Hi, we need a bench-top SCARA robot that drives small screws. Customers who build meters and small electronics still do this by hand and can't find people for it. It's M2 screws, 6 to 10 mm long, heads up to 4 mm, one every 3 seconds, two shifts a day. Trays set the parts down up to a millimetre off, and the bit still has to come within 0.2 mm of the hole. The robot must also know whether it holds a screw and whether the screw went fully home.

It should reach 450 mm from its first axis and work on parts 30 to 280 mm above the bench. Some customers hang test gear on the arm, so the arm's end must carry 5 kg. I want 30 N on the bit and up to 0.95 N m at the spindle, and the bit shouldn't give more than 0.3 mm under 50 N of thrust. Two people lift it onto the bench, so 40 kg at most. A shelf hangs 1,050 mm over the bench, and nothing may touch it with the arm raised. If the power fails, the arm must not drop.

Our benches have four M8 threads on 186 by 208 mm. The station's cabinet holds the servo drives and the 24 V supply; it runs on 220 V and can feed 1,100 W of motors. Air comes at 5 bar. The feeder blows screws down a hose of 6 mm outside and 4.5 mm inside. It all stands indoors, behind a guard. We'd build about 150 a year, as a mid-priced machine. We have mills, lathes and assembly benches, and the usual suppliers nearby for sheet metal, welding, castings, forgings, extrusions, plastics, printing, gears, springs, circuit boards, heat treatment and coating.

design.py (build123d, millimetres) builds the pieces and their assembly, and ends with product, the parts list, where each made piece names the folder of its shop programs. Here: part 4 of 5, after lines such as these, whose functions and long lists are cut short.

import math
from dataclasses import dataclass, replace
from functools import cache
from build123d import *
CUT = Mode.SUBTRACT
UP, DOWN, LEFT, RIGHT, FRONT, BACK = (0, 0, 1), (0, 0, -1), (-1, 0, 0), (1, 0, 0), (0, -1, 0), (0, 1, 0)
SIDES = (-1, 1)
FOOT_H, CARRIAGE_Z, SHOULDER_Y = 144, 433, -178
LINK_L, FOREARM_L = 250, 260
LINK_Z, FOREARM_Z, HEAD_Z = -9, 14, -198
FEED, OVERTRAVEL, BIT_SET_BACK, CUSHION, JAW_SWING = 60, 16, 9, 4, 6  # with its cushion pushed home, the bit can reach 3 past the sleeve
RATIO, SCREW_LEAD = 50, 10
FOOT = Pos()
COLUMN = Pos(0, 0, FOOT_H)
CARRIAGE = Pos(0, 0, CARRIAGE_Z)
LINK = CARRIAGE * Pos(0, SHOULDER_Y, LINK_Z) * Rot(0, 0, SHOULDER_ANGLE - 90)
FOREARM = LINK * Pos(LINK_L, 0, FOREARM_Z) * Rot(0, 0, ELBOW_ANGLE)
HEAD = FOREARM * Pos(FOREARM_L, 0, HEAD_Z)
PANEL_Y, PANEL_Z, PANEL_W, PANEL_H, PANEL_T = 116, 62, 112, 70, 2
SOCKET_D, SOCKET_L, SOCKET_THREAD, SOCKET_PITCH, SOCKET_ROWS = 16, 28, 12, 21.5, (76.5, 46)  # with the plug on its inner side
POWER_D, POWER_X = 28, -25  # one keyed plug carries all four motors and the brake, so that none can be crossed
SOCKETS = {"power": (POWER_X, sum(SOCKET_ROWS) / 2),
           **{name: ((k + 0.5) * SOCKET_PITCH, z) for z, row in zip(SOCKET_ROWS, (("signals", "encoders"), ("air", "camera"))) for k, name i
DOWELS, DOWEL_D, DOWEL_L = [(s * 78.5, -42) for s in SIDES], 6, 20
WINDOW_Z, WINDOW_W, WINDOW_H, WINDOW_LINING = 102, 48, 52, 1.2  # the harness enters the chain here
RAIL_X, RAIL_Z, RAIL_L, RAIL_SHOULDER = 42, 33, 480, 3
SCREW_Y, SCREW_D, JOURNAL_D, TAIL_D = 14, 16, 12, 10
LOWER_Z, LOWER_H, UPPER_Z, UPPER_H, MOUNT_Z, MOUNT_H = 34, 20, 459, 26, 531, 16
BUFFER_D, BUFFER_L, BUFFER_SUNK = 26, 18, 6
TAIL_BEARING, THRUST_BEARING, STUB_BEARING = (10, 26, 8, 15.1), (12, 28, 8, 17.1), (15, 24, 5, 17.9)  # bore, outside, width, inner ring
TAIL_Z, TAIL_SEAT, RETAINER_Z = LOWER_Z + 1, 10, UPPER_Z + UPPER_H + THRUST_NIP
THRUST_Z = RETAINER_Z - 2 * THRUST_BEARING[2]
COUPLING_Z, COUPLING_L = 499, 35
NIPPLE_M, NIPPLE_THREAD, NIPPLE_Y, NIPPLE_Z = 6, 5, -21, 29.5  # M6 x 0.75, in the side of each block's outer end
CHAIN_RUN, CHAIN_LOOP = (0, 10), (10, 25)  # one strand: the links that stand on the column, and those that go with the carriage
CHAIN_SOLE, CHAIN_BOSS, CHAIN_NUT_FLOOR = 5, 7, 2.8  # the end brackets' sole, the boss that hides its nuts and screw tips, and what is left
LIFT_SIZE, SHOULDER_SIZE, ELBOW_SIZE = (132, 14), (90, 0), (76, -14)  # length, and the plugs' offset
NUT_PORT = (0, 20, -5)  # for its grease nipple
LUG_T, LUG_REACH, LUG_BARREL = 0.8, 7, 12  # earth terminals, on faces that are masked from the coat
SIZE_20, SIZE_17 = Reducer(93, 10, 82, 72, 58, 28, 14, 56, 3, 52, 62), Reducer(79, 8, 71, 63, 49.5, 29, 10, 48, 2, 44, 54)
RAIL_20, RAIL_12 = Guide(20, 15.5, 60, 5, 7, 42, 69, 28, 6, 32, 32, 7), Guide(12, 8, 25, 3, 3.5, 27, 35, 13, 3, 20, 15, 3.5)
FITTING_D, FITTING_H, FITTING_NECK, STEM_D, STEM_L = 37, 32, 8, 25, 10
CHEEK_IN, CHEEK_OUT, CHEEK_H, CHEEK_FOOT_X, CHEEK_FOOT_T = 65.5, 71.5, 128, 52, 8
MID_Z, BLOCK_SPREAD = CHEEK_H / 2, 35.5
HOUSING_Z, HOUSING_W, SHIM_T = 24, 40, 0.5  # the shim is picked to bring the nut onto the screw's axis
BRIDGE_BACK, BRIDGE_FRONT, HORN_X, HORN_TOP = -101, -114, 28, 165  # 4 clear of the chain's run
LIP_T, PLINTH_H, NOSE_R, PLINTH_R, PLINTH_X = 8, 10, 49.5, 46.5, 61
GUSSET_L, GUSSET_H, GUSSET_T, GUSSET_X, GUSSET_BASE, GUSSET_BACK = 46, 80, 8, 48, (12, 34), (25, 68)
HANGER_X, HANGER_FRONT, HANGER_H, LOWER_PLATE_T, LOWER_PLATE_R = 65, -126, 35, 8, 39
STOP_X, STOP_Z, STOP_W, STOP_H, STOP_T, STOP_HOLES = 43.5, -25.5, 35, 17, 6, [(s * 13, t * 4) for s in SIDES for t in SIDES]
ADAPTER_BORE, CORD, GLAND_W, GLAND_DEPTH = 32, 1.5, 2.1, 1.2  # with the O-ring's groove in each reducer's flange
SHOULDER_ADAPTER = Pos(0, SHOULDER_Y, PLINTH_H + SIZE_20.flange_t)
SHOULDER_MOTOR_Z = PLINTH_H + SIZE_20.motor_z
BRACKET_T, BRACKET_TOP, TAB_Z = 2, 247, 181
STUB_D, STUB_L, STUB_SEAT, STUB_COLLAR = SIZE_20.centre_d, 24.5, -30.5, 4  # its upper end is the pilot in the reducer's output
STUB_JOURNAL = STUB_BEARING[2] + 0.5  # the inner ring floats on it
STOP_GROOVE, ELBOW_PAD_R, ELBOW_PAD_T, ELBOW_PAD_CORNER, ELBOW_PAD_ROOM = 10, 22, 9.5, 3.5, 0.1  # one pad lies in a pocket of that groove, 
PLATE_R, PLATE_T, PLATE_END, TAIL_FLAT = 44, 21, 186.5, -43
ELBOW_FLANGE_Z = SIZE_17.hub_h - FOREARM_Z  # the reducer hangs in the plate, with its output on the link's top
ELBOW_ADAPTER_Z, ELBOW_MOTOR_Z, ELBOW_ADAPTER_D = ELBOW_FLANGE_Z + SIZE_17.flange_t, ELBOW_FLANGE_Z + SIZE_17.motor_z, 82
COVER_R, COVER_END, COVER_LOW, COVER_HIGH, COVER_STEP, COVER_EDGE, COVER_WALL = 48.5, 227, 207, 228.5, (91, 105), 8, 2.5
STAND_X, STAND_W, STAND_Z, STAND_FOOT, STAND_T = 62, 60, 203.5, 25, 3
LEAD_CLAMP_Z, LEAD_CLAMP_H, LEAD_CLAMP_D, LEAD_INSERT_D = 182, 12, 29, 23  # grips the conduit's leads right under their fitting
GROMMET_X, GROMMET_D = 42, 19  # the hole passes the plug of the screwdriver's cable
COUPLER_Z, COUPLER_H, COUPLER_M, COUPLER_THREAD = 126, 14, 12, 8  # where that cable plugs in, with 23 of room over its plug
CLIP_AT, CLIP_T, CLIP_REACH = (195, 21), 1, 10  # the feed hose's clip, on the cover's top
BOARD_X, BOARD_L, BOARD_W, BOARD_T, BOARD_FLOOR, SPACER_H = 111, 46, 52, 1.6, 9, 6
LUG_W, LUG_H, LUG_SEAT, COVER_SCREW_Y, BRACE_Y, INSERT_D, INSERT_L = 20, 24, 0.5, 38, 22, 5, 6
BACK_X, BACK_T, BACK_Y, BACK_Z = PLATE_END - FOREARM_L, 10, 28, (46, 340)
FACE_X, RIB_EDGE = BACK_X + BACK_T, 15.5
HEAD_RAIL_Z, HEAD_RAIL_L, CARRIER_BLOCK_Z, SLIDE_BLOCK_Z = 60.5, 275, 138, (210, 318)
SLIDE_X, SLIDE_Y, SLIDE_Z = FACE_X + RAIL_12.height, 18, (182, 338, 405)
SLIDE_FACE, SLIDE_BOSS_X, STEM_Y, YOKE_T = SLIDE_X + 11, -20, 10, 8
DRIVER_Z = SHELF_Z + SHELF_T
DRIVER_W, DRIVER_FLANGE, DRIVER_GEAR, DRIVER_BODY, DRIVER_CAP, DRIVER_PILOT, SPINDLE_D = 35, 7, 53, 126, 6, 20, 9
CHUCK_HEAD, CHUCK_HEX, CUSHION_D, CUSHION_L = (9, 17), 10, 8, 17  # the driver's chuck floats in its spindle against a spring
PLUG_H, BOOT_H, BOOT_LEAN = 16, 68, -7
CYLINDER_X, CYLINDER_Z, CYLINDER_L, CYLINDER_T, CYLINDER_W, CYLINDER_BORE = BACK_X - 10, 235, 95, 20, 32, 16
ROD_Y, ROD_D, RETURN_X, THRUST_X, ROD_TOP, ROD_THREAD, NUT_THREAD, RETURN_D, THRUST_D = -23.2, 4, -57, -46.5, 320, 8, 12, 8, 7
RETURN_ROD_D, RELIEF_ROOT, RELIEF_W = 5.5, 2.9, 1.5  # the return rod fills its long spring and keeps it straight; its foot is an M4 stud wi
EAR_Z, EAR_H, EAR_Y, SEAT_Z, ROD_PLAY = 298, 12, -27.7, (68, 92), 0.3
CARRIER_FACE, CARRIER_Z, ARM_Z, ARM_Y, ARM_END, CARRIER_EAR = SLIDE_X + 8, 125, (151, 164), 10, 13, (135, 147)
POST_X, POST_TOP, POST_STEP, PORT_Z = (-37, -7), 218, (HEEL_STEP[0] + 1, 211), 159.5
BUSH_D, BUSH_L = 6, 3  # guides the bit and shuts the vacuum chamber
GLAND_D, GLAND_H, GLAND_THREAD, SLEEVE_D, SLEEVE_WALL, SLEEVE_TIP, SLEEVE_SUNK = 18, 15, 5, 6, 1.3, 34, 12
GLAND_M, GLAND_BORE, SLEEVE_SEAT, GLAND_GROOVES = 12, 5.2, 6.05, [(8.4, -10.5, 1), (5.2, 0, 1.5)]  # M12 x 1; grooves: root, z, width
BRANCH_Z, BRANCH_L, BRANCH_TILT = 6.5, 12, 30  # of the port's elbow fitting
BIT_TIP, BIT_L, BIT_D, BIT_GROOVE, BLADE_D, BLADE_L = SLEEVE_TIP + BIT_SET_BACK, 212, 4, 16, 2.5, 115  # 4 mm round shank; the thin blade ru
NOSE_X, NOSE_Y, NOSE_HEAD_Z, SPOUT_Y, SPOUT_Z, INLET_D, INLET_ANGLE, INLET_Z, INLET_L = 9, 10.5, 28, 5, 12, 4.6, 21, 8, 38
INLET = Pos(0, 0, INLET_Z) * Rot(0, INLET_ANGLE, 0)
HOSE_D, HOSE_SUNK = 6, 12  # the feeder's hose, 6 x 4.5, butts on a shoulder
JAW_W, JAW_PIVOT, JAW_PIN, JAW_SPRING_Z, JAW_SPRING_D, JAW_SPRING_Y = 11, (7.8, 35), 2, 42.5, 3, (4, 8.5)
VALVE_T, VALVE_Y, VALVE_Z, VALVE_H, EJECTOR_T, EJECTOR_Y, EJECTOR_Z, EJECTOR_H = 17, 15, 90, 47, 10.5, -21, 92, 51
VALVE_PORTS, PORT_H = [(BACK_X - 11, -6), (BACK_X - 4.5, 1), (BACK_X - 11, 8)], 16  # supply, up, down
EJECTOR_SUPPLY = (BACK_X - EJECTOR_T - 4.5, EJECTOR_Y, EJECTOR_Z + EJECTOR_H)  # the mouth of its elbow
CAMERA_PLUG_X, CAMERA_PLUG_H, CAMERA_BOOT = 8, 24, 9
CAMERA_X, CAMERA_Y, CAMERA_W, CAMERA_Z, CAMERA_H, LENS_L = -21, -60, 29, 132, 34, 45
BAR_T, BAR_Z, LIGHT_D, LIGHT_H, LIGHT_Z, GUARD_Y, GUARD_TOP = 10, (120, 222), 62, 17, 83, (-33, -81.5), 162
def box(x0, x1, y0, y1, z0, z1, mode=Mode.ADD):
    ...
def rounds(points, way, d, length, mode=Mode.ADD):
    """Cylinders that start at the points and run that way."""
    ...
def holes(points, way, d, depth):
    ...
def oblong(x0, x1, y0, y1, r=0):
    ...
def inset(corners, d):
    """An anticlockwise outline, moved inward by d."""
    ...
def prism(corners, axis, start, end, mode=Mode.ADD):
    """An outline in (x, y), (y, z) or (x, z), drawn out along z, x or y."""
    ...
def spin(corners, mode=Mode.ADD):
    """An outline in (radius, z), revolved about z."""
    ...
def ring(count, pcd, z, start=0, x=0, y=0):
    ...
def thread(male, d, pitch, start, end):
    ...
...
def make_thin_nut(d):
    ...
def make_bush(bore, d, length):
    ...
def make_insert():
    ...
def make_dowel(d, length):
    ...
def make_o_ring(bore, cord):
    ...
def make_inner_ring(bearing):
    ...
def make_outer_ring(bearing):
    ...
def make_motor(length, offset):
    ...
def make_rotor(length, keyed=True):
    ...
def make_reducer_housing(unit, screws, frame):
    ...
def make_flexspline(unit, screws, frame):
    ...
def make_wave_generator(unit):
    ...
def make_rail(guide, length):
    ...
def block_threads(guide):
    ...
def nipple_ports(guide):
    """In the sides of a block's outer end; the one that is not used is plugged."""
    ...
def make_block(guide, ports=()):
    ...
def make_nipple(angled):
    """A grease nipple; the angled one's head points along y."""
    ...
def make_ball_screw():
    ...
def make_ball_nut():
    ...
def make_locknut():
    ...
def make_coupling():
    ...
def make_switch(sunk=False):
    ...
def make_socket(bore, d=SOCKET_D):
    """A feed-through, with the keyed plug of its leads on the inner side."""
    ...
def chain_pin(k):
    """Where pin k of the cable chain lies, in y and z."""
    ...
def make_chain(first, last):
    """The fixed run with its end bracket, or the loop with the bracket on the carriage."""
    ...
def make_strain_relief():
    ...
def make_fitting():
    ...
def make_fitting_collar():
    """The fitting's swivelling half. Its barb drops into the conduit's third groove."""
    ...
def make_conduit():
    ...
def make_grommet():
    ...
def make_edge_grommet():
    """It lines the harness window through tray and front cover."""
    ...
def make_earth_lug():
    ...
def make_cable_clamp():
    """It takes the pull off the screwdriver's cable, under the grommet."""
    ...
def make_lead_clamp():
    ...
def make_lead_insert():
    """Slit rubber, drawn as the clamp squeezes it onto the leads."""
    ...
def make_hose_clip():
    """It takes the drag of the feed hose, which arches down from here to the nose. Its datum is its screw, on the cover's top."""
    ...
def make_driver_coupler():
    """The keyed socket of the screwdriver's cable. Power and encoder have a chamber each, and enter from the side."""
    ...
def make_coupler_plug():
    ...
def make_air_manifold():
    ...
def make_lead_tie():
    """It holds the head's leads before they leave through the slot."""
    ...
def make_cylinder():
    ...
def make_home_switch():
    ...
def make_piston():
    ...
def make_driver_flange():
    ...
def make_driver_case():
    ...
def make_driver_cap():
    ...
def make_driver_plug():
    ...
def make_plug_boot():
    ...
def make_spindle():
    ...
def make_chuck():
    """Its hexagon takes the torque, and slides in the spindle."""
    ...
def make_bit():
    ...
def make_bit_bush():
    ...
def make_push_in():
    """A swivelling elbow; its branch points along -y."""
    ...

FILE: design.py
def make_valve():
    with BuildPart() as valve:
        prism(oblong(BACK_X - VALVE_T, BACK_X, -VALVE_Y, VALVE_Y, 1), "z", VALVE_Z, VALVE_Z + VALVE_H)
        for z in (VALVE_Z + 12, VALVE_Z + 38):  # the seams of its end caps
            box(BACK_X - VALVE_T, BACK_X, -VALVE_Y, VALVE_Y, z, z + 1, CUT)
            prism(inset(oblong(BACK_X - VALVE_T, BACK_X, -VALVE_Y, VALVE_Y, 1), 0.6), "z", z, z + 1)
        rounds([(x, y, VALVE_Z + VALVE_H) for x, y in VALVE_PORTS], UP, 8, PORT_H)
        VALVE_SCREWS.clear(sunk=4)
    return valve.part


def make_ejector():
    """Its vacuum port is on top, and its supply comes in by an elbow at the back."""
    near, (x, y, z) = 2 * EJECTOR_Y + VALVE_Y, EJECTOR_SUPPLY
    with BuildPart() as ejector:
        prism(oblong(BACK_X - EJECTOR_T, BACK_X, near, -VALVE_Y, 1.5), "z", EJECTOR_Z, z)
        prism(oblong(BACK_X - EJECTOR_T + 2, BACK_X - 2, z - 28, z - 12, 1), "y", near, near + 0.5, CUT)  # the switch's panel
        rounds([(BACK_X - EJECTOR_T / 2, y, z)], UP, 7, PORT_H - 4)
        rounds([(BACK_X - EJECTOR_T, y, z - 12)], LEFT, 6, BACK_X - EJECTOR_T - x)
        rounds([EJECTOR_SUPPLY], DOWN, 8, 16)
        EJECTOR_SCREWS.clear(sunk=4)
    return ejector.part


def make_camera():
    half = CAMERA_W / 2
    with BuildPart() as camera:
        prism(oblong(-half, half, -half, half, 1.5), "z", 0, CAMERA_H)
        rounds([(CAMERA_PLUG_X, 0, CAMERA_H)], UP, 12, CAMERA_PLUG_H)
        rounds([(CAMERA_PLUG_X, 0, CAMERA_H + CAMERA_PLUG_H)], UP, 7, CAMERA_BOOT)
        rounds([(CAMERA_PLUG_X, 0, CAMERA_H + CAMERA_PLUG_H + z) for z in range(1, CAMERA_BOOT, 3)], UP, 8.5, 2)  # the ribs of the plug's boot
        rounds([(-2, s * 9, CAMERA_H) for s in SIDES], UP, 4, 8)
        holes([(0, 0, 0)], UP, 25.4, 6)  # C-mount
        holes([(2, -half, CAMERA_H - 6)], BACK, 3.5, 0.8)  # the case's screw
        holes(CAMERA_SCREWS.at(0, Pos(-CAMERA_X, -CAMERA_Y, -CAMERA_Z)), FRONT, 3, 4.5)
    return camera.part


def make_lens():
    with BuildPart() as lens:
        spin([(0, 4), (12.7, 4), (12.7, 0), (13.5, 0), (13.5, -14), (14.5, -14), (14.5, -16), (13.8, -16), (13.8, -18), (14.5, -18), (14.5, -32), (13.8, -32), (13.8, -34),
              (14.5, -34), (14.5, -LENS_L), (11, -LENS_L), (11, 3 - LENS_L), (0, 3 - LENS_L)])
        for turn, z in ((-65, -27), (-35, -24), (-20, -42)):  # the screws that lock iris and focus
            rounds(ring(1, 27, z, turn), ring(1, 2, 0, turn)[0], 3.5, 3.5)
    return lens.part


def make_ring_light():
    r = LIGHT_D / 2
    with BuildPart() as light:
        spin([(14, 0), (r, 0, 1.5), (r, -LIGHT_H, 1), (r - 3, -LIGHT_H), (14, 6 - LIGHT_H)])
        for z in (-7, -10, -13):
            spin(oblong(r - 0.8, r, z, z + 1.2), CUT)
        holes(LIGHT_SCREWS.at(0, Pos(-CAMERA_X, -CAMERA_Y, -LIGHT_Z)), DOWN, 3, 6)
    return light.part


# ---- Places
LIFT_MOTOR = COLUMN * Pos(0, SCREW_Y, MOUNT_Z + MOUNT_H)
SCREW_AXIS = COLUMN * Pos(0, SCREW_Y, 0)
SHOULDER_UNIT = CARRIAGE * Pos(0, SHOULDER_Y, PLINTH_H)
SHOULDER_MOTOR = CARRIAGE * Pos(0, SHOULDER_Y, SHOULDER_MOTOR_Z)
ELBOW_UNIT = FOREARM * Pos(0, 0, ELBOW_FLANGE_Z)
ELBOW_MOTOR = FOREARM * Pos(0, 0, ELBOW_MOTOR_Z) * Rot(0, 0, -90)
ROOT_OUTPUT, TIP_OUTPUT = Pos(0, 0, PLINTH_H - LINK_Z), Pos(LINK_L, 0, FOREARM_Z + ELBOW_FLANGE_Z)
STUB_BEARING_Z = STUB_SEAT - STUB_COLLAR - STUB_JOURNAL
DRIVER = HEAD * Pos(0, 0, DRIVER_Z)
CAMERA = HEAD * Pos(CAMERA_X, CAMERA_Y, CAMERA_Z)
FITTINGS = [CARRIAGE * Pos(0, SHOULDER_Y, TAB_Z), FOREARM * Pos(0, 0, STAND_Z)]
SOCKET_PLACES = {name: FOOT * Pos(x, PANEL_Y + PANEL_T, z) * Rot(-90, 0, 0) for name, (x, z) in SOCKETS.items()}
EARTH_LUGS = [FOOT * Pos(PANEL_EARTH.points[0]) * Rot(90, 0, 0), CARRIAGE * Pos(CARRIAGE_EARTH.points[0]) * Rot(90, 0, 0), FOREARM * Pos(FOREARM_EARTH.points[0])]
VACUUM_PORT = HEAD * Pos(ARM_END, 0, PORT_Z) * Rot(0, 90, 0) * Rot(0, 0, -BRANCH_TILT)
JAWS = [HEAD, HEAD * Rot(0, 0, 180)]
BLOCKS = [CARRIAGE * Pos(p) * Rot(0, 180 * (p[2] < MID_Z), 0) for p in LIFT_BLOCKS]
NIPPLES = [CARRIAGE * Pos(x - math.copysign(RAIL_20.block_w / 2, x), NIPPLE_Y, z + math.copysign(NIPPLE_Z, z - MID_Z)) * Rot(0, -math.copysign(90, x), 0) for x, _, z in LIFT_BLOCKS]
RELIEFS = [COLUMN * Pos(chain_pin(2.5)), COLUMN * Pos(chain_pin(CHAIN_LOOP[1])) * Pos(0, 0, -13) * Rot(180, 0, 0)]
RETURN_ROD_Z, THRUST_ROD_Z = SEAT_Z[1] - ROD_THREAD, CARRIER_EAR[1] - ROD_THREAD
SPRINGS = {"Return spring": (RETURN_D, 1, EAR_Z - SEAT_Z[1]), "Thrust spring": (THRUST_D, 0.8, EAR_Z - CARRIER_EAR[1]),  # outside, wire, fitted length
           "Jaw spring": (JAW_SPRING_D, 0.4, JAW_SPRING_Y[1] - JAW_SPRING_Y[0]), "Cushion spring": (CUSHION_D, 1, CUSHION_L)}

# name: the body that carries them, its datum, the patterns
FASTENERS = {
    "Bench screw": ("frame", FOOT, BENCH_SCREWS), "Panel screw": ("frame", FOOT, PANEL_SCREWS), "Spine screw": ("frame", COLUMN, SPINE_SCREWS),
    "Fascia screw": ("frame", COLUMN, FASCIA_SCREWS), "Tie screw": ("frame", COLUMN, TIE_SCREWS), "Tie root screw": ("frame", COLUMN, TIE_ROOT_SCREWS),
    "Rail screw": ("frame", COLUMN, RAIL_SCREWS), "Limit screw": ("frame", COLUMN, LIMIT_SCREWS), "Support screw": ("frame", COLUMN, LOWER_SCREWS, UPPER_SCREWS),
    "Mount screw": ("frame", COLUMN, MOUNT_SCREWS), "Retainer screw": ("frame", COLUMN, RETAINER_SCREWS), "Lift motor screw": ("frame", LIFT_MOTOR, MOTOR_SCREWS),
    "Shell screw": ("frame", COLUMN, SHELL_SCREWS), "Cap screw": ("frame", COLUMN, CAP_SCREWS), "Tray screw": ("frame", COLUMN, TRAY_SCREWS),
    "Chain screw": ("frame", COLUMN, CHAIN_SCREWS),
    "Block screw": ("carriage", CARRIAGE, BLOCK_SCREWS), "Ball nut screw": ("carriage", CARRIAGE, NUT_SCREWS), "Housing screw": ("carriage", CARRIAGE, HOUSING_SCREWS),
    "Cheek screw": ("carriage", CARRIAGE, CHEEK_SCREWS), "Bridge screw": ("carriage", CARRIAGE, *BRIDGE_SCREWS), "Hanger screw": ("carriage", CARRIAGE, HANGER_SCREWS),
    "Gusset foot screw": ("carriage", CARRIAGE, GUSSET_FOOT_SCREWS), "Gusset back screw": ("carriage", CARRIAGE, GUSSET_BACK_SCREWS),
    "Stop screw": ("carriage", CARRIAGE, STOP_SCREWS), "Lower plate screw": ("carriage", CARRIAGE, LOWER_PLATE_SCREWS), "Shoulder screw": ("carriage", CARRIAGE, SHOULDER_SCREWS),
    "Shoulder motor screw": ("carriage", SHOULDER_MOTOR, MOTOR_SCREWS), "Bracket screw": ("carriage", CARRIAGE, *BRACKET_SCREWS),
    "Chain end screw": ("carriage", CARRIAGE, CHAIN_END_SCREWS), "Hood screw": ("carriage", CARRIAGE, *HOOD_SCREWS, HOOD_NOSE_SCREW),
    "Shoulder wave screw": ("shoulder rotor", SHOULDER_MOTOR, WAVE_SCREW), "Elbow wave screw": ("elbow rotor", ELBOW_MOTOR, WAVE_SCREW),
    "Root screw": ("inner link", LINK, ROOT_SCREWS), "Tip screw": ("inner link", LINK, TIP_SCREWS),

    "Elbow screw": ("forearm", FOREARM, ELBOW_SCREWS), "Adapter screw": ("forearm", FOREARM, ELBOW_ADAPTER_SCREWS), "Elbow motor screw": ("forearm", ELBOW_MOTOR, MOTOR_SCREWS),
    "Stand screw": ("forearm", FOREARM, STAND_SCREWS), "Board screw": ("forearm", FOREARM, BOARD_SCREWS), "Cover screw": ("forearm", FOREARM, COVER_SCREWS),
    "Tab screw": ("forearm", FOREARM, TAB_SCREW), "Brace foot screw": ("forearm", FOREARM, BRACE_FOOT_SCREWS), "Back plate screw": ("forearm", HEAD, BACK_SCREWS),
    "Brace back screw": ("forearm", HEAD, BRACE_BACK_SCREWS), "Cylinder screw": ("forearm", HEAD, CYLINDER_SCREWS), "Head rail screw": ("forearm", HEAD, HEAD_RAIL_SCREWS),
    "Seat screw": ("forearm", HEAD, SEAT_SCREWS), "Nose arm screw": ("forearm", HEAD, NOSE_ARM_SCREWS), "Nose set screw": ("forearm", HEAD, NOSE_SCREW),
    "Hose screw": ("forearm", HEAD * INLET, HOSE_SCREW), "Valve screw": ("forearm", HEAD, VALVE_SCREWS), "Ejector screw": ("forearm", HEAD, EJECTOR_SCREWS), "Angle screw": ("forearm", HEAD, ANGLE_SCREWS),
    "Bar screw": ("forearm", HEAD, BAR_SCREWS), "Camera screw": ("forearm", HEAD, CAMERA_SCREWS), "Light screw": ("forearm", HEAD, LIGHT_SCREWS),
    "Slide screw": ("slide", HEAD, SLIDE_SCREWS), "Shelf screw": ("slide", HEAD, SHELF_SCREWS), "Driver screw": ("slide", HEAD, DRIVER_SCREWS),
    "Ear screw": ("slide", HEAD, EAR_SCREWS), "Yoke screw": ("slide", HEAD, YOKE_SCREWS),
    "Carrier screw": ("sleeve", HEAD, CARRIER_SCREWS), "Post screw": ("sleeve", HEAD, POST_SCREWS), "Depth screw": ("sleeve", HEAD, DEPTH_SCREW),
    "Switch screw": ("sleeve", HEAD, SWITCH_SCREW), "Target screw": ("slide", HEAD, TARGET_SCREW), "Sleeve screw": ("sleeve", HEAD * Pos(0, 0, ARM_Z[0]), SLEEVE_SCREW),
    "Panel earth screw": ("frame", FOOT, PANEL_EARTH), "Carriage earth screw": ("carriage", CARRIAGE, CARRIAGE_EARTH), "Forearm earth screw": ("forearm", FOREARM, FOREARM_EARTH),
    "Clamp screw": ("forearm", FOREARM, CLAMP_SCREW), "Tie base screw": ("forearm", FOREARM, TIE_BASE_SCREW), "Flag screw": ("carriage", CARRIAGE, FLAG_SCREWS),
    "Lead clamp screw": ("forearm", FOREARM, LEAD_CLAMP_SCREWS), "Coupler screw": ("forearm", FOREARM, COUPLER_SCREW), "Manifold screw": ("forearm", FOREARM, MANIFOLD_SCREWS),
    "Door screw": ("forearm", FOREARM, DOOR_TOP_SCREW, DOOR_FOOT_SCREW), "Clip screw": ("forearm", FOREARM, CLIP_SCREW),
    "Tip dowel": ("inner link", LINK, TIP_DOWEL), "Dog dowel": ("forearm", FOREARM, DOG_DOWEL),
    "Cheek dowel": ("carriage", CARRIAGE, CHEEK_DOWELS), "Bridge dowel": ("carriage", CARRIAGE, BRIDGE_DOWELS), "Back plate dowel": ("forearm", HEAD, BACK_DOWELS),
    "Nose arm dowel": ("forearm", HEAD, NOSE_ARM_DOWELS), "Shelf dowel": ("slide", HEAD, SHELF_DOWELS)}


def fitted(name):
    _, frame, *patterns = FASTENERS[name]
    return [copy for screws in patterns for copy in screws.copies(frame)]


def placed(piece, places):
    return [place * piece for place in places]


if __name__ == "__main__":
    socket, rod_nut, head_block = make_socket(11), make_nut(5, 8, 4.7), make_block(RAIL_12)
    assembly = Compound(children=[
        FOOT * make_foot(),  # Foot-1
        FOOT * make_connector_plate(),  # Connector plate-1
        SOCKET_PLACES["power"] * make_socket(POWER_D - 5, POWER_D),  # Power socket-1
        SOCKET_PLACES["encoders"] * socket,  # Encoder socket-1
        SOCKET_PLACES["signals"] * socket,  # Signal socket-1
        SOCKET_PLACES["camera"] * socket,  # Camera socket-1
        SOCKET_PLACES["air"] * make_socket(6),  # Air bulkhead-1
        SOCKET_PLACES["power"] * Pos(0, 0, -PANEL_T - 3) * Rot(0, 0, 30) * make_nut(POWER_D, 32, 3),  # Power nut-1
        *placed(make_nut(SOCKET_D, 19, 3), [p * Pos(0, 0, -PANEL_T - 3) * Rot(0, 0, 30) for name, p in SOCKET_PLACES.items() if name != "power"]),  # Socket nut
        *placed(make_dowel(DOWEL_D, DOWEL_L), [COLUMN * Pos(x, y, -DOWEL_L / 2) for x, y in DOWELS]),  # Spine dowel
        COLUMN * make_spine(),  # Spine-1
        COLUMN * make_side_shell(-1),  # Left shell-1
        COLUMN * make_side_shell(1),  # Right shell-1
        COLUMN * make_column_cap(),  # Column cap-1
        COLUMN * make_front_cover(),  # Front cover-1
        COLUMN * make_top_tie(),  # Top tie-1
        COLUMN * make_chain_tray(),  # Chain tray-1
        COLUMN * make_edge_grommet(),  # Edge grommet-1
        COLUMN * make_chain(*CHAIN_RUN),  # Chain run-1
        COLUMN * make_chain(*CHAIN_LOOP),  # Chain loop-1
        *placed(make_strain_relief(), RELIEFS),  # Strain relief
        *placed(make_nut(4, 7, 3.2), [CARRIAGE * Pos(p) * Rot(-90, 0, 0) for p in CHAIN_END_SCREWS.at(-CHAIN_NUT_FLOOR)]),  # Chain nut
        *placed(make_earth_lug(), EARTH_LUGS),  # Earth lug
        EARTH_LUGS[0] * Pos(0, 0, LUG_T) * make_nut(4, 7, 5),  # Earth nut-1
        *placed(make_rail(RAIL_20, RAIL_L), [COLUMN * Pos(s * RAIL_X, 0, RAIL_Z) for s in SIDES]),  # Lift rail
        *placed(make_switch(sunk=True), [COLUMN * Pos(p) * Rot(0, turn, 0) for p, turn in zip(LIMIT_SCREWS.points, (180, 0))]),  # Limit switch
        COLUMN * make_lower_support(),  # Lower support-1
        COLUMN * make_upper_support(),  # Upper support-1
        COLUMN * make_bearing_retainer(),  # Bearing retainer-1
        COLUMN * make_motor_mount(),  # Motor mount-1
        *placed(make_bush(19, BUFFER_D - 0.1, BUFFER_L), [SCREW_AXIS * Pos(0, 0, z) for z in (LOWER_Z + LOWER_H - BUFFER_SUNK, UPPER_Z + BUFFER_SUNK - BUFFER_L)]),  # Buffer
        SCREW_AXIS * Pos(0, 0, TAIL_Z) * make_outer_ring(TAIL_BEARING),  # Tail outer ring-1
        SCREW_AXIS * Pos(0, 0, TAIL_Z) * make_inner_ring(TAIL_BEARING),  # Tail inner ring-1
        *placed(make_outer_ring(THRUST_BEARING), [SCREW_AXIS * Pos(0, 0, THRUST_Z + k * THRUST_BEARING[2]) for k in range(2)]),  # Thrust outer ring
        *placed(make_inner_ring(THRUST_BEARING), [SCREW_AXIS * Pos(0, 0, THRUST_Z + k * THRUST_BEARING[2]) for k in range(2)]),  # Thrust inner ring
        SCREW_AXIS * make_ball_screw(),  # Ball screw-1
        SCREW_AXIS * Pos(0, 0, RETAINER_Z) * make_locknut(),  # Locknut-1
        SCREW_AXIS * Pos(0, 0, COUPLING_Z) * make_coupling(),  # Coupling-1
        LIFT_MOTOR * make_motor(*LIFT_SIZE),  # Lift motor-1
        LIFT_MOTOR * make_rotor(LIFT_SIZE[0], keyed=False),  # Lift rotor-1
        *placed(make_block(RAIL_20, nipple_ports(RAIL_20)), BLOCKS),  # Lift block
        *placed(make_nipple(angled=True), NIPPLES),  # Block nipple
        CARRIAGE * Pos(0, SCREW_Y, HOUSING_Z) * make_ball_nut(),  # Ball nut-1
        CARRIAGE * make_nut_housing(),  # Nut housing-1
        CARRIAGE * Pos(0, SCREW_Y, HOUSING_Z) * Pos(NUT_PORT) * Rot(-90, 0, 0) * make_nipple(angled=False),  # Nut nipple-1
        CARRIAGE * make_nut_shim(),  # Nut shim-1
        CARRIAGE * make_limit_flag(),  # Limit flag-1
        CARRIAGE * make_saddle(),  # Saddle-1
        *placed(make_cheek(), [CARRIAGE * Pos(0, 0, CHEEK_H) * Rot(0, 180, 0), CARRIAGE]),  # Cheek
        CARRIAGE * make_bridge(),  # Bridge-1
        *placed(make_gusset(), [*(CARRIAGE * Pos(s * GUSSET_X, BRIDGE_FRONT, PLINTH_H) * Rot(0, 0, -90) for s in SIDES),
                                *(FOREARM * Pos(PLATE_END, s * BRACE_Y, PLATE_T) * Rot(0, 0, 180) for s in SIDES)]),  # Gusset
        CARRIAGE * make_shoulder_shelf(),  # Shoulder shelf-1
        CARRIAGE * make_hanger_block(),  # Hanger block-1
        *placed(make_stop_pad(), [CARRIAGE * Pos(s * STOP_X, HANGER_FRONT, STOP_Z) for s in SIDES]),  # Stop pad
        CARRIAGE * make_lower_plate(),  # Lower plate-1
        CARRIAGE * make_chain_bracket(),  # Chain bracket-1
        CARRIAGE * make_carriage_cover(),  # Carriage cover-1
        SHOULDER_UNIT * make_reducer_housing(SIZE_20, SHOULDER_SCREWS, Pos(0, -SHOULDER_Y, -PLINTH_H)),  # Shoulder reducer-1
        LINK * ROOT_OUTPUT * make_flexspline(SIZE_20, ROOT_SCREWS, ROOT_OUTPUT.inverse()),  # Shoulder flexspline-1
        SHOULDER_UNIT * make_wave_generator(SIZE_20),  # Shoulder wave generator-1
        SHOULDER_UNIT * Pos(0, 0, SIZE_20.flange_t - GLAND_DEPTH / 2) * make_o_ring(SIZE_20.seal_d, CORD),  # Shoulder O-ring-1
        CARRIAGE * SHOULDER_ADAPTER * make_shoulder_adapter(),  # Shoulder adapter-1
        SHOULDER_MOTOR * make_motor(*SHOULDER_SIZE),  # Shoulder motor-1
        SHOULDER_MOTOR * make_rotor(SHOULDER_SIZE[0]),  # Shoulder rotor-1
        *placed(make_fitting(), FITTINGS),  # Conduit fitting
        *placed(make_fitting_collar(), FITTINGS),  # Fitting collar
        *placed(make_nut(STEM_D, 30, 6), [p * Pos(0, 0, -t - 6) for p, t in zip(FITTINGS, (BRACKET_T, STAND_T))]),  # Fitting nut
        LINK * make_conduit(),  # Conduit-1
        LINK * make_inner_link(),  # Inner link-1
        LINK * Pos(LINK_L, 0, -STOP_GROOVE) * make_elbow_pad(),  # Elbow pad-1
        LINK * Pos(0, 0, STUB_SEAT) * make_link_stub(),  # Link stub-1
        LINK * Pos(0, 0, STUB_BEARING_Z) * make_inner_ring(STUB_BEARING),  # Stub inner ring-1
        LINK * Pos(0, 0, STUB_BEARING_Z) * make_outer_ring(STUB_BEARING),  # Stub outer ring-1
        LINK * TIP_OUTPUT * make_flexspline(SIZE_17, TIP_SCREWS, TIP_OUTPUT.inverse()),  # Elbow flexspline-1
        ELBOW_UNIT * make_reducer_housing(SIZE_17, ELBOW_ADAPTER_SCREWS, Pos(0, 0, -ELBOW_FLANGE_Z)),  # Elbow reducer-1
        ELBOW_UNIT * Rot(0, 0, -90) * make_wave_generator(SIZE_17),  # Elbow wave generator-1
        FOREARM * make_forearm_plate(),  # Forearm plate-1
        FOREARM * make_elbow_flange(),  # Elbow flange-1
        ELBOW_UNIT * Pos(0, 0, SIZE_17.flange_t - GLAND_DEPTH / 2) * make_o_ring(SIZE_17.seal_d, CORD),  # Elbow O-ring-1
        FOREARM * Pos(0, 0, ELBOW_ADAPTER_Z) * make_elbow_adapter(),  # Elbow adapter-1
        ELBOW_MOTOR * make_motor(*ELBOW_SIZE),  # Elbow motor-1
        ELBOW_MOTOR * make_rotor(ELBOW_SIZE[0]),  # Elbow rotor-1
        FOREARM * make_zero_tab(),  # Zero tab-1
        FOREARM * make_conduit_stand(),  # Conduit stand-1
        FOREARM * make_cable_clamp(),  # Cable clamp-1
        FOREARM * make_lead_clamp(),  # Lead clamp-1
        FOREARM * make_lead_insert(),  # Lead insert-1
        FOREARM * make_driver_coupler(),  # Driver coupler-1
        FOREARM * Pos(GROMMET_X, 0, COUPLER_Z + COUPLER_H) * make_coupler_plug(),  # Coupler plug-1
        FOREARM * make_air_manifold(),  # Air manifold-1
        FOREARM * make_lead_tie(),  # Lead tie-1
        FOREARM * Pos(BOARD_X, 0, BOARD_FLOOR + SPACER_H) * make_io_board(),  # IO board-1
        *placed(make_bush(3.2, 6, SPACER_H), [FOREARM * Pos(p) for p in BOARD_SCREWS.points]),  # Board spacer
        FOREARM * make_forearm_cover(),  # Forearm cover-1
        FOREARM * make_cover_door(),  # Cover door-1
        FOREARM * Pos(*CLIP_AT, COVER_HIGH) * make_hose_clip(),  # Hose clip-1
        FOREARM * Pos(CLIP_SCREW.at(-0.8)[0]) * make_bush(4.3, 9, 0.8),  # Clip washer-1
        FOREARM * Pos(CLIP_SCREW.at(-0.8)[0]) * Rot(180, 0, 0) * make_nut(4, 7, 5),  # Clip nut-1
        *placed(make_cover_lug(), [FOREARM * Pos(x, y, z) * Rot(0, 0, 180 * (y < 0)) for x, y, z in COVER_SCREWS.points]),  # Cover lug
        *placed(make_insert(), [FOREARM * Pos(p) * Rot(180, 0, 0) for p in COVER_SCREWS.points]),  # Cover insert
        FOREARM * Pos(GROMMET_X, 0, COVER_LOW) * make_grommet(),  # Grommet-1
        HEAD * make_back_plate(),  # Back plate-1
        HEAD * Pos(FACE_X, 0, HEAD_RAIL_Z) * Rot(0, 0, 90) * make_rail(RAIL_12, HEAD_RAIL_L),  # Head rail-1
        *placed(head_block, [HEAD * Pos(FACE_X, 0, z) * Rot(0, 0, 90) for z in (CARRIER_BLOCK_Z, *SLIDE_BLOCK_Z)]),  # Head block
        HEAD * Pos(CYLINDER_X, 0, CYLINDER_Z) * make_cylinder(),  # Feed cylinder-1
        HEAD * Pos(CYLINDER_X, 0, CYLINDER_Z) * make_piston(),  # Feed piston-1
        HEAD * Pos(CYLINDER_X, 0, CYLINDER_Z) * make_home_switch(),  # Home switch-1
        *placed(rod_nut, [HEAD * Pos(CYLINDER_X, 0, SLIDE_Z[2] + z) for z in (-4.7, YOKE_T)]),  # Piston nut
        HEAD * make_yoke(),  # Yoke-1
        HEAD * make_driver_slide(),  # Driver slide-1
        HEAD * make_driver_shelf(),  # Driver shelf-1
        HEAD * make_spring_ear(),  # Spring ear-1
        HEAD * make_spring_seat(),  # Spring seat-1
        HEAD * Pos(RETURN_X, ROD_Y, RETURN_ROD_Z) * make_return_rod(),  # Return rod-1
        HEAD * Pos(THRUST_X, ROD_Y, THRUST_ROD_Z) * make_rod(ROD_TOP - THRUST_ROD_Z),  # Thrust rod-1
        HEAD * Pos(THRUST_X, ROD_Y, EAR_Z + EAR_H) * make_nut(ROD_D, 7, 5),  # Rod nut-1
        HEAD * Pos(RETURN_X, ROD_Y, SEAT_Z[1]) * make_spring(*SPRINGS["Return spring"]),  # Return spring-1
        HEAD * Pos(THRUST_X, ROD_Y, CARRIER_EAR[1]) * make_spring(*SPRINGS["Thrust spring"]),  # Thrust spring-1
        DRIVER * make_driver_flange(),  # Driver flange-1
        DRIVER * make_driver_case(),  # Driver case-1
        DRIVER * make_driver_cap(),  # Driver cap-1
        DRIVER * Pos(0, 0, DRIVER_BODY + DRIVER_CAP) * make_driver_plug(),  # Driver plug-1
        DRIVER * Pos(0, 0, DRIVER_BODY + DRIVER_CAP + PLUG_H) * make_plug_boot(),  # Plug boot-1
        DRIVER * make_spindle(),  # Driver spindle-1
        DRIVER * make_chuck(),  # Driver chuck-1
        DRIVER * Pos(0, 0, CHUCK_HEAD[1]) * make_spring(*SPRINGS["Cushion spring"]),  # Cushion spring-1
        HEAD * Pos(0, 0, BIT_TIP) * make_bit(),  # Bit-1
        HEAD * make_sleeve_carrier(),  # Sleeve carrier-1
        HEAD * make_depth_post(),  # Depth post-1
        HEAD * Pos(DEPTH_SCREW.points[0]) * make_thin_nut(DEPTH_SCREW.d),  # Depth nut-1
        HEAD * Pos(TARGET_SCREW.points[0]) * Rot(180, 0, 0) * make_thin_nut(TARGET_SCREW.d),  # Target nut-1
        HEAD * Pos(SWITCH_SCREW.points[0]) * Rot(0, 0, 180) * make_switch(),  # Depth switch-1
        HEAD * Pos(0, 0, ARM_Z[1]) * make_bit_bush(),  # Bit bush-1
        HEAD * Pos(0, 0, ARM_Z[0]) * make_vacuum_gland(),  # Vacuum gland-1
        HEAD * Pos(0, 0, SLEEVE_TIP) * make_vacuum_sleeve(),  # Vacuum sleeve-1
        VACUUM_PORT * make_push_in(),  # Vacuum fitting-1
        HEAD * make_nose_arm(),  # Nose arm-1
        HEAD * make_nose(),  # Nose-1
        HEAD * INLET * make_hose_cap(),  # Hose cap-1
        *placed(make_jaw(), JAWS),  # Jaw
        *placed(make_bush(1, JAW_PIN + 0.04, 2 * NOSE_X), [p * Pos(-NOSE_X, *JAW_PIVOT) * Rot(0, 90, 0) for p in JAWS]),  # Jaw pin
        *placed(make_spring(*SPRINGS["Jaw spring"]), [p * Pos(0, JAW_SPRING_Y[0], JAW_SPRING_Z) * Rot(-90, 0, 0) for p in JAWS]),  # Jaw spring
        HEAD * make_valve(),  # Feed valve-1
        HEAD * make_ejector(),  # Vacuum ejector-1
        HEAD * make_camera_angle(),  # Camera angle-1
        HEAD * make_light_bracket(),  # Light bracket-1
        HEAD * make_camera_bar(),  # Camera bar-1
        CAMERA * make_camera(),  # Camera-1
        CAMERA * make_lens(),  # Lens-1

        HEAD * Pos(CAMERA_X, CAMERA_Y, LIGHT_Z) * make_ring_light(),  # Ring light-1
        *fitted("Bench screw"),  # Bench screw
        *fitted("Panel screw"),  # Panel screw
        *fitted("Spine screw"),  # Spine screw
        *fitted("Fascia screw"),  # Fascia screw
        *fitted("Tie screw"),  # Tie screw
        *fitted("Tie root screw"),  # Tie root screw
        *fitted("Rail screw"),  # Rail screw
        *fitted("Limit screw"),  # Limit screw
        *fitted("Support screw"),  # Support screw
        *fitted("Mount screw"),  # Mount screw
        *fitted("Retainer screw"),  # Retainer screw
        *fitted("Lift motor screw"),  # Lift motor screw
        *fitted("Shell screw"),  # Shell screw
        *fitted("Cap screw"),  # Cap screw
        *fitted("Tray screw"),  # Tray screw
        *fitted("Chain screw"),  # Chain screw
        *fitted("Block screw"),  # Block screw
        *fitted("Ball nut screw"),  # Ball nut screw
        *fitted("Housing screw"),  # Housing screw
        *fitted("Cheek screw"),  # Cheek screw
        *fitted("Bridge screw"),  # Bridge screw
        *fitted("Hanger screw"),  # Hanger screw
        *fitted("Gusset foot screw"),  # Gusset foot screw
        *fitted("Gusset back screw"),  # Gusset back screw
        *fitted("Stop screw"),  # Stop screw
        *fitted("Lower plate screw"),  # Lower plate screw
        *fitted("Shoulder screw"),  # Shoulder screw
        *fitted("Shoulder motor screw"),  # Shoulder motor screw
        *fitted("Bracket screw"),  # Bracket screw
        *fitted("Chain end screw"),  # Chain end screw
        *fitted("Hood screw"),  # Hood screw
        *fitted("Shoulder wave screw"),  # Shoulder wave screw
        *fitted("Elbow wave screw"),  # Elbow wave screw
        *fitted("Root screw"),  # Root screw
        *fitted("Tip screw"),  # Tip screw
        *fitted("Elbow screw"),  # Elbow screw
        *fitted("Adapter screw"),  # Adapter screw
        *fitted("Elbow motor screw"),  # Elbow motor screw
        *fitted("Stand screw"),  # Stand screw
        *fitted("Board screw"),  # Board screw
        *fitted("Cover screw"),  # Cover screw
        *fitted("Tab screw"),  # Tab screw
        *fitted("Brace foot screw"),  # Brace foot screw
        *fitted("Back plate screw"),  # Back plate screw
        *fitted("Brace back screw"),  # Brace back screw
        *fitted("Cylinder screw"),  # Cylinder screw
        *fitted("Head rail screw"),  # Head rail screw
        *fitted("Seat screw"),  # Seat screw
        *fitted("Nose arm screw"),  # Nose arm screw
        *fitted("Nose set screw"),  # Nose set screw
        *fitted("Hose screw"),  # Hose screw
        *fitted("Valve screw"),  # Valve screw
        *fitted("Ejector screw"),  # Ejector screw
        *fitted("Angle screw"),  # Angle screw
        *fitted("Bar screw"),  # Bar screw
        *fitted("Camera screw"),  # Camera screw
        *fitted("Light screw"),  # Light screw
        *fitted("Slide screw"),  # Slide screw
        *fitted("Shelf screw"),  # Shelf screw
        *fitted("Driver screw"),  # Driver screw
        *fitted("Ear screw"),  # Ear screw
        *fitted("Yoke screw"),  # Yoke screw
        *fitted("Carrier screw"),  # Carrier screw
        *fitted("Post screw"),  # Post screw
        *fitted("Depth screw"),  # Depth screw
        *fitted("Switch screw"),  # Switch screw
        *fitted("Panel earth screw"),  # Panel earth screw
        *fitted("Carriage earth screw"),  # Carriage earth screw
        *fitted("Forearm earth screw"),  # Forearm earth screw
        *fitted("Clamp screw"),  # Clamp screw
        *fitted("Tie base screw"),  # Tie base screw
        *fitted("Flag screw"),  # Flag screw
        *fitted("Target screw"),  # Target screw
        *fitted("Sleeve screw"),  # Sleeve screw
        *fitted("Lead clamp screw"),  # Lead clamp screw
        *fitted("Door screw"),  # Door screw
        *fitted("Clip screw"),  # Clip screw
        *fitted("Tip dowel"),  # Tip dowel
        *fitted("Dog dowel"),  # Dog dowel
        *fitted("Coupler screw"),  # Coupler screw
        *fitted("Manifold screw"),  # Manifold screw
        *fitted("Cheek dowel"),  # Cheek dowel
        *fitted("Bridge dowel"),  # Bridge dowel
        *fitted("Back plate dowel"),  # Back plate dowel
        *fitted("Nose arm dowel"),  # Nose arm dowel
        *fitted("Shelf dowel"),  # Shelf dowel
    ])

    YELLOW, MOULDED, BLACK, RED, NYLON, STEEL = "#e8be08 paint", "#e8be08 plastic", "#1b1b1d anodised", "#a81420 anodised", "black plastic", "steel"
    ALU, PROFILE, INOX = "aluminium 6061-T6", "aluminium 6063-T6", "stainless steel 304"
    MADE = {
        "Foot": ("aluminium A356", YELLOW), "Connector plate": (INOX, INOX), "Spine": (PROFILE, YELLOW), "Left shell": ("aluminium 5052-H32", YELLOW),
        "Right shell": ("aluminium 5052-H32", YELLOW), "Column cap": ("ABS", MOULDED), "Front cover": (PROFILE, BLACK), "Top tie": (ALU, "aluminium"), "Chain tray": (INOX, INOX),
        "Lower support": (ALU, BLACK), "Upper support": (ALU, BLACK), "Bearing retainer": (ALU, "aluminium"), "Motor mount": (ALU, BLACK),
        "Nut housing": (ALU, "aluminium"), "Nut shim": (INOX, INOX), "Limit flag": ("mild steel S235", "zinc steel"),
        "Saddle": (ALU, BLACK), "Cheek": (ALU, "aluminium"), "Bridge": (ALU, BLACK), "Gusset": (ALU, "aluminium"),
        "Shoulder shelf": (ALU, BLACK), "Hanger block": (ALU, BLACK), "Stop pad": ("TPU", "#3a3414 plastic"), "Lower plate": (ALU, BLACK), "Chain bracket": (INOX, INOX),
        "Carriage cover": ("ABS", MOULDED), "Shoulder adapter": (ALU, "aluminium"), "Inner link": (ALU, "#2c2c2f anodised"), "Link stub": ("steel C45", "blackened steel"),
        "Forearm plate": (ALU, BLACK), "Elbow adapter": (ALU, "aluminium"), "Zero tab": (ALU, "aluminium"), "Conduit stand": (INOX, INOX), "IO board": ("FR4", "green plastic"),
        "Forearm cover": ("ABS", MOULDED), "Cover lug": ("ABS", MOULDED), "Back plate": (ALU, BLACK), "Yoke": (ALU, BLACK), "Driver slide": (ALU, BLACK), "Driver shelf": (ALU, BLACK),
        "Spring ear": (ALU, BLACK), "Spring seat": (ALU, BLACK), "Return rod": (INOX, INOX), "Thrust rod": (INOX, INOX), "Return spring": ("spring steel", STEEL),
        "Thrust spring": ("spring steel", STEEL), "Jaw spring": ("spring steel", STEEL), "Sleeve carrier": (ALU, RED), "Depth post": (ALU, BLACK), "Vacuum gland": (ALU, RED),
        "Vacuum sleeve": ("stainless steel 420", INOX), "Nose arm": (ALU, RED), "Nose": ("alloy steel 42CrMo4", "nickel"), "Jaw": ("alloy steel 42CrMo4", "nickel"),
        "Camera angle": (INOX, INOX), "Light bracket": (INOX, INOX), "Camera bar": (ALU, BLACK), "Elbow flange": ("alloy steel 42CrMo4", "nickel"), "Elbow pad": ("TPU", "#3a3414 plastic"),
        "Cover door": ("PA12", YELLOW), "Hose cap": ("alloy steel 42CrMo4", "nickel")}

    def bought(name, finish=STEEL, grams=None, threads=None, material=None):
        return {"bought": name, "finish": finish, **({"grams": grams} if grams else {}), **({"threads": threads} if threads else {}), **({"material": material} if material else {})}

    def along_z(male, d, pitch, z0, z1):
        return [thread(male, d, pitch, (0, 0, z0), (0, 0, z1))]

    MORE = {
        "Spine": {"inside": "#1b1b1d paint"}, "Vacuum gland": {"threads": along_z(True, GLAND_M, 1, 1.5, GLAND_THREAD)}, "Return rod": {"threads": along_z(True, ROD_D, 0.7, 0, ROD_THREAD - RELIEF_W)},
        "Thrust rod": {"threads": along_z(True, ROD_D, 0.7, 0, ROD_THREAD) + along_z(True, ROD_D, 0.7, ROD_TOP - THRUST_ROD_Z - NUT_THREAD, ROD_TOP - THRUST_ROD_Z)},
        "Spring seat": {"threads": ROD_SEAT.threads()}, "Back plate": {"threads": GEAR_SCREWS.threads()},
        "Sleeve carrier": {"threads": along_z(False, GLAND_M, 1, ARM_Z[0], ARM_Z[0] + GLAND_THREAD + 1.5) + ROD_EAR.threads(CARRIER_EAR[1] - CARRIER_EAR[0])}}
    LIFT_SERVO, SHOULDER_SERVO, ELBOW_SERVO = (f"AC servo motor 60 mm 220 V {kind}, 17-bit absolute encoder" for kind in ("400 W 1.27 N m with 24 V brake", "400 W 1.27 N m", "200 W 0.64 N m"))
    UNIT_20, UNIT_17 = (f"strain wave reducer CSG-{size}-{RATIO}-2UH, {RATIO}:1, with crossed-roller bearing and lip seal" for size in (20, 17))
    BALL_SCREW, SERVO_DRIVER, SWIVEL = "ball screw SFU1610 with nut", f"servo screwdriver 100 W, 0.95 N m, 3000 rpm, chuck cushioned {CUSHION} mm at 8 to 25 N", "swivel fitting M25 x 1.5 for conduit 28.5"
    LIFT_GUIDE, HEAD_GUIDE, CYLINDER = "linear guide EG20, 480 long", "linear guide MGN12, 275 long", "air cylinder, free mount, 16 bore, 60 stroke, with reed switch"
    CHAIN, THRUST, SWITCH = "cable chain 14 x 44, pitch 27, R30, with end brackets and strain reliefs", "angular-contact bearing 7001, 12 x 28 x 8", "inductive proximity switch 8 mm, 24 V, range 2.5"
    LEAD_CLAMP, HYBRID = f"hinged pillar cable clamp {LEAD_INSERT_D} mm, M4, with a slit insert for seven leads", "M12, keyed, 3 + earth at 250 V 5 A and 6 screened signals"
    socket_thread, nipple_thread = along_z(True, SOCKET_D, 1, -PANEL_T, -SOCKET_THREAD), along_z(True, NIPPLE_M, 0.75, 0, -NIPPLE_THREAD)
    BOUGHT = {
        "Power socket": bought("circular power feed-through M28, keyed, 14 pins + 2 earth, 400 V 10 A, with plug", "nickel", 85, along_z(True, POWER_D, 1, -PANEL_T, -SOCKET_THREAD)),
        "Power nut": bought("panel nut M28 x 1", "nickel", 7, along_z(False, POWER_D, 1, 0, 3)),
        "Encoder socket": bought("circular feed-through M16, 24 pins, screened, with plug", "nickel", 25, socket_thread),
        "Signal socket": bought("circular feed-through M16, 19 pins, 24 V 3 A, with plug", "nickel", 25, socket_thread),
        "Camera socket": bought("Ethernet feed-through M12, X-coded, with plug", "nickel", 25, socket_thread),
        "Air bulkhead": bought("push-in bulkhead M16 for 6 mm tube", "nickel", 25, socket_thread), "Socket nut": bought("panel nut M16 x 1", "nickel", 3, along_z(False, SOCKET_D, 1, 0, 3)),
        "Block nipple": bought("grease nipple M6 x 0.75, 90 degrees", "nickel", 5, nipple_thread), "Nut nipple": bought("grease nipple M6 x 0.75, straight", "nickel", 3, nipple_thread),
        "Lead clamp": bought(LEAD_CLAMP, NYLON, 8, LEAD_CLAMP_SCREWS.threads(), "PA6"), "Lead insert": bought(LEAD_CLAMP, "black rubber", 4, material="rubber"),
        "Hose clip": bought(f"P-clip for {HOSE_D} mm hose, M4", NYLON, 1, material="PA6"), "Clip washer": bought("ISO7089 M4"), "Clip nut": bought("ISO10511 M4"),
        "Driver coupler": bought(f"hybrid socket {HYBRID}", NYLON, 15, COUPLER_SCREW.threads() + [thread(False, COUPLER_M, 1, *((GROMMET_X, 0, COUPLER_Z + COUPLER_H - z) for z in (0, COUPLER_THREAD + 1)))], "PA6"),
        "Coupler plug": bought(f"hybrid plug {HYBRID}", "nickel", 12, along_z(True, COUPLER_M, 1, 0, -COUPLER_THREAD)),
        "Air manifold": bought("push-in manifold, 6 mm in, 6 and 4 mm out", NYLON, 8, MANIFOLD_SCREWS.threads(), "PA6"),
        "Spine dowel": bought(f"ISO2338 {DOWEL_D}x{DOWEL_L}"),
        "Jaw pin": bought(f"coiled spring pin ISO 8750, {JAW_PIN} x {2 * NOSE_X}", STEEL, 0.3),  # sold 0.2 over its hole, drawn as fitted
        "Chain run": bought(CHAIN, NYLON, 130, material="PA6"), "Chain loop": bought(CHAIN, NYLON, 190, material="PA6"), "Strain relief": bought(CHAIN, NYLON, 4, material="PA6"),
        "Lift rail": bought(LIFT_GUIDE, STEEL, 1000), "Lift block": bought(LIFT_GUIDE, STEEL, 240, block_threads(RAIL_20) + nipple_ports(RAIL_20)),
        "Head rail": bought(HEAD_GUIDE, STEEL, 180), "Head block": bought(HEAD_GUIDE, STEEL, 34, block_threads(RAIL_12)),
        "Limit switch": bought(f"{SWITCH}, sensing at its flat face, normally closed", NYLON, 3), "Depth switch": bought(f"{SWITCH}, sensing at its end", NYLON, 3),
        "Buffer": bought("polyurethane buffer 26 x 19 x 18", "#a05a14 plastic", 6, material="TPU"),
        "Tail outer ring": bought("BEARING 6000"), "Tail inner ring": bought("BEARING 6000"), "Stub outer ring": bought("BEARING 6802"), "Stub inner ring": bought("BEARING 6802"),
        "Thrust outer ring": bought(THRUST, STEEL, 15), "Thrust inner ring": bought(THRUST, STEEL, 7),
        "Ball screw": bought(BALL_SCREW, STEEL, 675, along_z(True, JOURNAL_D, 1, RETAINER_Z - 1, COUPLING_Z - 2)),
        "Ball nut": bought(BALL_SCREW, STEEL, 240, [thread(False, NIPPLE_M, 0.75, NUT_PORT, Vector(NUT_PORT) + Vector(FRONT) * (NIPPLE_THREAD + 1))]),
        "Locknut": bought("bearing locknut M12 x 1", "blackened steel", 11, along_z(False, JOURNAL_D, 1, 0, 10)), "Coupling": bought("clamp coupling 30 x 35, bores 10 and 14", "aluminium", 50),
        "Lift motor": bought(LIFT_SERVO, BLACK, 1300), "Lift rotor": bought(LIFT_SERVO, STEEL, 400),
        "Shoulder motor": bought(SHOULDER_SERVO, BLACK, 880), "Shoulder rotor": bought(SHOULDER_SERVO, STEEL, 320, WAVE_SCREW.threads()),
        "Elbow motor": bought(ELBOW_SERVO, BLACK, 620), "Elbow rotor": bought(ELBOW_SERVO, STEEL, 230, WAVE_SCREW.threads()),
        "Shoulder reducer": bought(UNIT_20, STEEL, 520), "Shoulder flexspline": bought(UNIT_20, STEEL, 350, ROOT_SCREWS.threads(frame=ROOT_OUTPUT.inverse())),
        "Shoulder wave generator": bought(UNIT_20, STEEL, 110), "Shoulder O-ring": {"bought": f"ORING {SIZE_20.seal_d}x{CORD}", "material": "rubber NBR"},
        "Elbow reducer": bought(UNIT_17, STEEL, 370), "Elbow flexspline": bought(UNIT_17, STEEL, 230, TIP_SCREWS.threads(frame=TIP_OUTPUT.inverse())),
        "Elbow wave generator": bought(UNIT_17, STEEL, 80), "Elbow O-ring": {"bought": f"ORING {SIZE_17.seal_d}x{CORD}", "material": "rubber NBR"},
        "Conduit fitting": bought(SWIVEL, NYLON, 6, along_z(True, STEM_D, 1.5, -1, -STEM_L), "PA6"), "Fitting collar": bought(SWIVEL, NYLON, 14, material="PA6"),
        "Fitting nut": bought("locknut M25 x 1.5", NYLON, 3, along_z(False, STEM_D, 1.5, 0, 6), "PA6"), "Conduit": bought("corrugated conduit 28.5", NYLON, 50, material="PA6"),
        "Board spacer": bought("spacer 3.2 x 6 x 6", "white plastic", material="PA6"), "Cover insert": {"bought": "INSERT M4x6"}, "Grommet": bought(f"slit grommet 8 x {GROMMET_D}", "black rubber", material="rubber"),
        "Edge grommet": bought(f"oblong grommet {WINDOW_W} x {WINDOW_H}", "black rubber", material="rubber"),
        "Feed cylinder": bought(CYLINDER, "aluminium", 130), "Home switch": bought(CYLINDER, NYLON, 1),
        "Feed piston": bought(CYLINDER, STEEL, 30, along_z(True, 5, 0.8, SLIDE_Z[2] - CYLINDER_Z - 8, SLIDE_Z[2] - CYLINDER_Z + 15)),
        "Piston nut": bought("ISO4032 M5"), "Rod nut": bought("ISO10511 M4"), "Depth nut": bought("ISO4035 M4"), "Target nut": bought("ISO4035 M5"),
        "Bit bush": bought(f"flanged bush {BIT_D} x {BUSH_D}, oil-filled", "bronze", 0.6, material="sintered bronze"),
        "Chain nut": bought("ISO4032 M4"), "Earth nut": bought("ISO10511 M4"), "Earth lug": bought("ring terminal M4, bent, for 1.5 mm2", "nickel", 1, material="copper"),
        "Cable clamp": bought("hinged pillar cable clamp 8 mm, M4", NYLON, 4, CLAMP_SCREW.threads(), "PA6"), "Lead tie": bought("cable tie with screw base", NYLON, 1, material="PA6"),
        "Driver flange": bought(SERVO_DRIVER, BLACK, 25, DRIVER_SCREWS.threads(DRIVER_FLANGE, Pos(0, 0, -DRIVER_Z))), "Driver case": bought(SERVO_DRIVER, RED, 430),
        "Driver cap": bought(SERVO_DRIVER, BLACK, 20), "Driver plug": bought(SERVO_DRIVER, "nickel", 20), "Plug boot": bought(SERVO_DRIVER, NYLON, 8),
        "Driver spindle": bought(SERVO_DRIVER, STEEL, 105), "Driver chuck": bought(SERVO_DRIVER, STEEL, 24), "Cushion spring": bought(SERVO_DRIVER, STEEL, 1, material="spring steel"),
        "Bit": bought(f"screwdriver bit PH0, 4 mm round shank, {BLADE_D} mm blade, {BIT_L} long", STEEL, 14),
        "Vacuum fitting": bought("push-in elbow M5 for 4 mm tube", "nickel", 3, along_z(True, 5, 0.8, 0, -3.5)),
        "Feed valve": bought("solenoid valve 5/2, 24 V 1 W", "#b8b6a8 paint", 60), "Vacuum ejector": bought("vacuum ejector 12 L/min 85 kPa, with valve and switch, 24 V 1 W", "white plastic", 30),
        "Camera": bought("industrial camera 29 mm, power over Ethernet", BLACK, 70, along_z(False, 25.4, 0.794, 0, 6) + CAMERA_SCREWS.threads(4.5, Pos(-CAMERA_X, -CAMERA_Y, -CAMERA_Z))),
        "Lens": bought("C-mount lens 25 mm", BLACK, 60, along_z(True, 25.4, 0.794, 0, 4)),
        "Ring light": bought("ring light 62 mm, white, 24 V 3 W", BLACK, 70, LIGHT_SCREWS.threads(6, Pos(-CAMERA_X, -CAMERA_Y, -LIGHT_Z)))}

    def copies(*names):
        """A screw's name stands for all its copies; (name, numbers) for those copies; any other name for its first."""
        out = []
        for name in names:
            if isinstance(name, tuple):
                out += [f"{name[0]}-{k}" for k in name[1:]]
            else:
                count = sum(len(screws.points) for screws in FASTENERS[name][2:]) if name in FASTENERS else 1
                out += [f"{name}-{k + 1}" for k in range(count)]
        return out

    def point(frame, x=0, y=0, z=0):
        return [round(v, 4) for v in (frame * Pos(x, y, z)).position]

    def way(frame, v):
        return [round(c, 6) for c in (frame * Pos(v)).position - frame.position]

    def put(side, travel, *names, frame=Pos()):
        return {"put": copies(*names), "from": way(frame, side), "travel": travel}

    def join(group, side, travel, frame=Pos()):
        return {"put": ["@" + group], "from": way(frame, side), "travel": travel}

    def group(name, first, *steps):
        flat = [step for item in steps for step in (item if isinstance(item, list) else [item])]
        return {"group": name, "steps": [{"put": copies(*first)}, *flat]}

    def drive(*names):
        """The steps that drive these screws, one a pattern."""
        steps = []
        for name in names:
            (_, frame, *patterns), done = FASTENERS[name], 0
            for screws in patterns:
                steps.append(put(screws.way, screws.length + 30, (name, *range(done + 1, done + len(screws.points) + 1)), frame=frame))
                done += len(screws.points)
        return steps

    BODIES = {
        "frame": ["Foot"],
        "lift screw": ["Ball screw", "Locknut", "Coupling", "Lift rotor", "Tail inner ring", ("Thrust inner ring", 1, 2)],
        "carriage": ["Saddle", ("Lift block", 1, 2, 3, 4), ("Block nipple", 1, 2, 3, 4), "Ball nut", "Nut nipple", "Nut housing", "Nut shim", "Limit flag", ("Strain relief", 2),
                     ("Cheek", 1, 2), "Bridge", ("Gusset", 1, 2), "Shoulder shelf", "Hanger block", ("Stop pad", 1, 2),
                     "Lower plate", "Stub outer ring", "Chain bracket", "Chain loop", ("Chain nut", 1, 2), ("Earth lug", 2), "Carriage cover", "Shoulder reducer", "Shoulder O-ring", "Shoulder adapter", "Shoulder motor", "Conduit fitting", "Fitting nut"],
        "shoulder rotor": ["Shoulder rotor", "Shoulder wave generator"],
        "inner link": ["Inner link", "Shoulder flexspline", "Elbow flexspline", "Link stub", "Stub inner ring", "Elbow pad"],
        "conduit": ["Conduit", ("Fitting collar", 1, 2)],
        "forearm": ["Forearm plate", "Elbow reducer", "Elbow flange", "Elbow O-ring", "Elbow adapter", "Elbow motor", "Zero tab", "Conduit stand", ("Conduit fitting", 2), ("Fitting nut", 2), "IO board",
                    "Cable clamp", "Lead tie", ("Earth lug", 3), "Lead clamp", "Lead insert", "Driver coupler", "Coupler plug", "Air manifold", "Home switch",
                    "Cover door", "Hose clip", "Clip washer", "Clip nut", "Hose cap",
                    ("Board spacer", 1, 2, 3, 4), "Forearm cover", ("Cover lug", 1, 2, 3, 4), ("Cover insert", 1, 2, 3, 4), "Grommet", ("Gusset", 3, 4), "Back plate", "Head rail", "Feed cylinder", "Spring seat", "Return rod",
                    "Return spring", "Nose arm", "Nose", ("Jaw pin", 1, 2), ("Jaw spring", 1, 2), "Feed valve", "Vacuum ejector", "Camera angle", "Light bracket", "Camera bar", "Camera", "Lens", "Ring light"],
        "elbow rotor": ["Elbow rotor", "Elbow wave generator"],
        "slide": ["Driver slide", ("Head block", 2, 3), "Driver shelf", "Spring ear", "Thrust spring", "Yoke", "Feed piston", ("Piston nut", 1, 2), "Driver flange", "Driver case", "Driver cap",
                  "Driver plug", "Plug boot", "Target nut"],
        "sleeve": ["Sleeve carrier", "Head block", "Thrust rod", "Rod nut", "Depth post", "Depth nut", "Depth switch", "Bit bush", "Vacuum gland", "Vacuum sleeve", "Vacuum fitting"],
        "spindle": ["Driver spindle", "Cushion spring"], "chuck": ["Driver chuck", "Bit"], "far jaw": ["Jaw"], "near jaw": [("Jaw", 2)]}
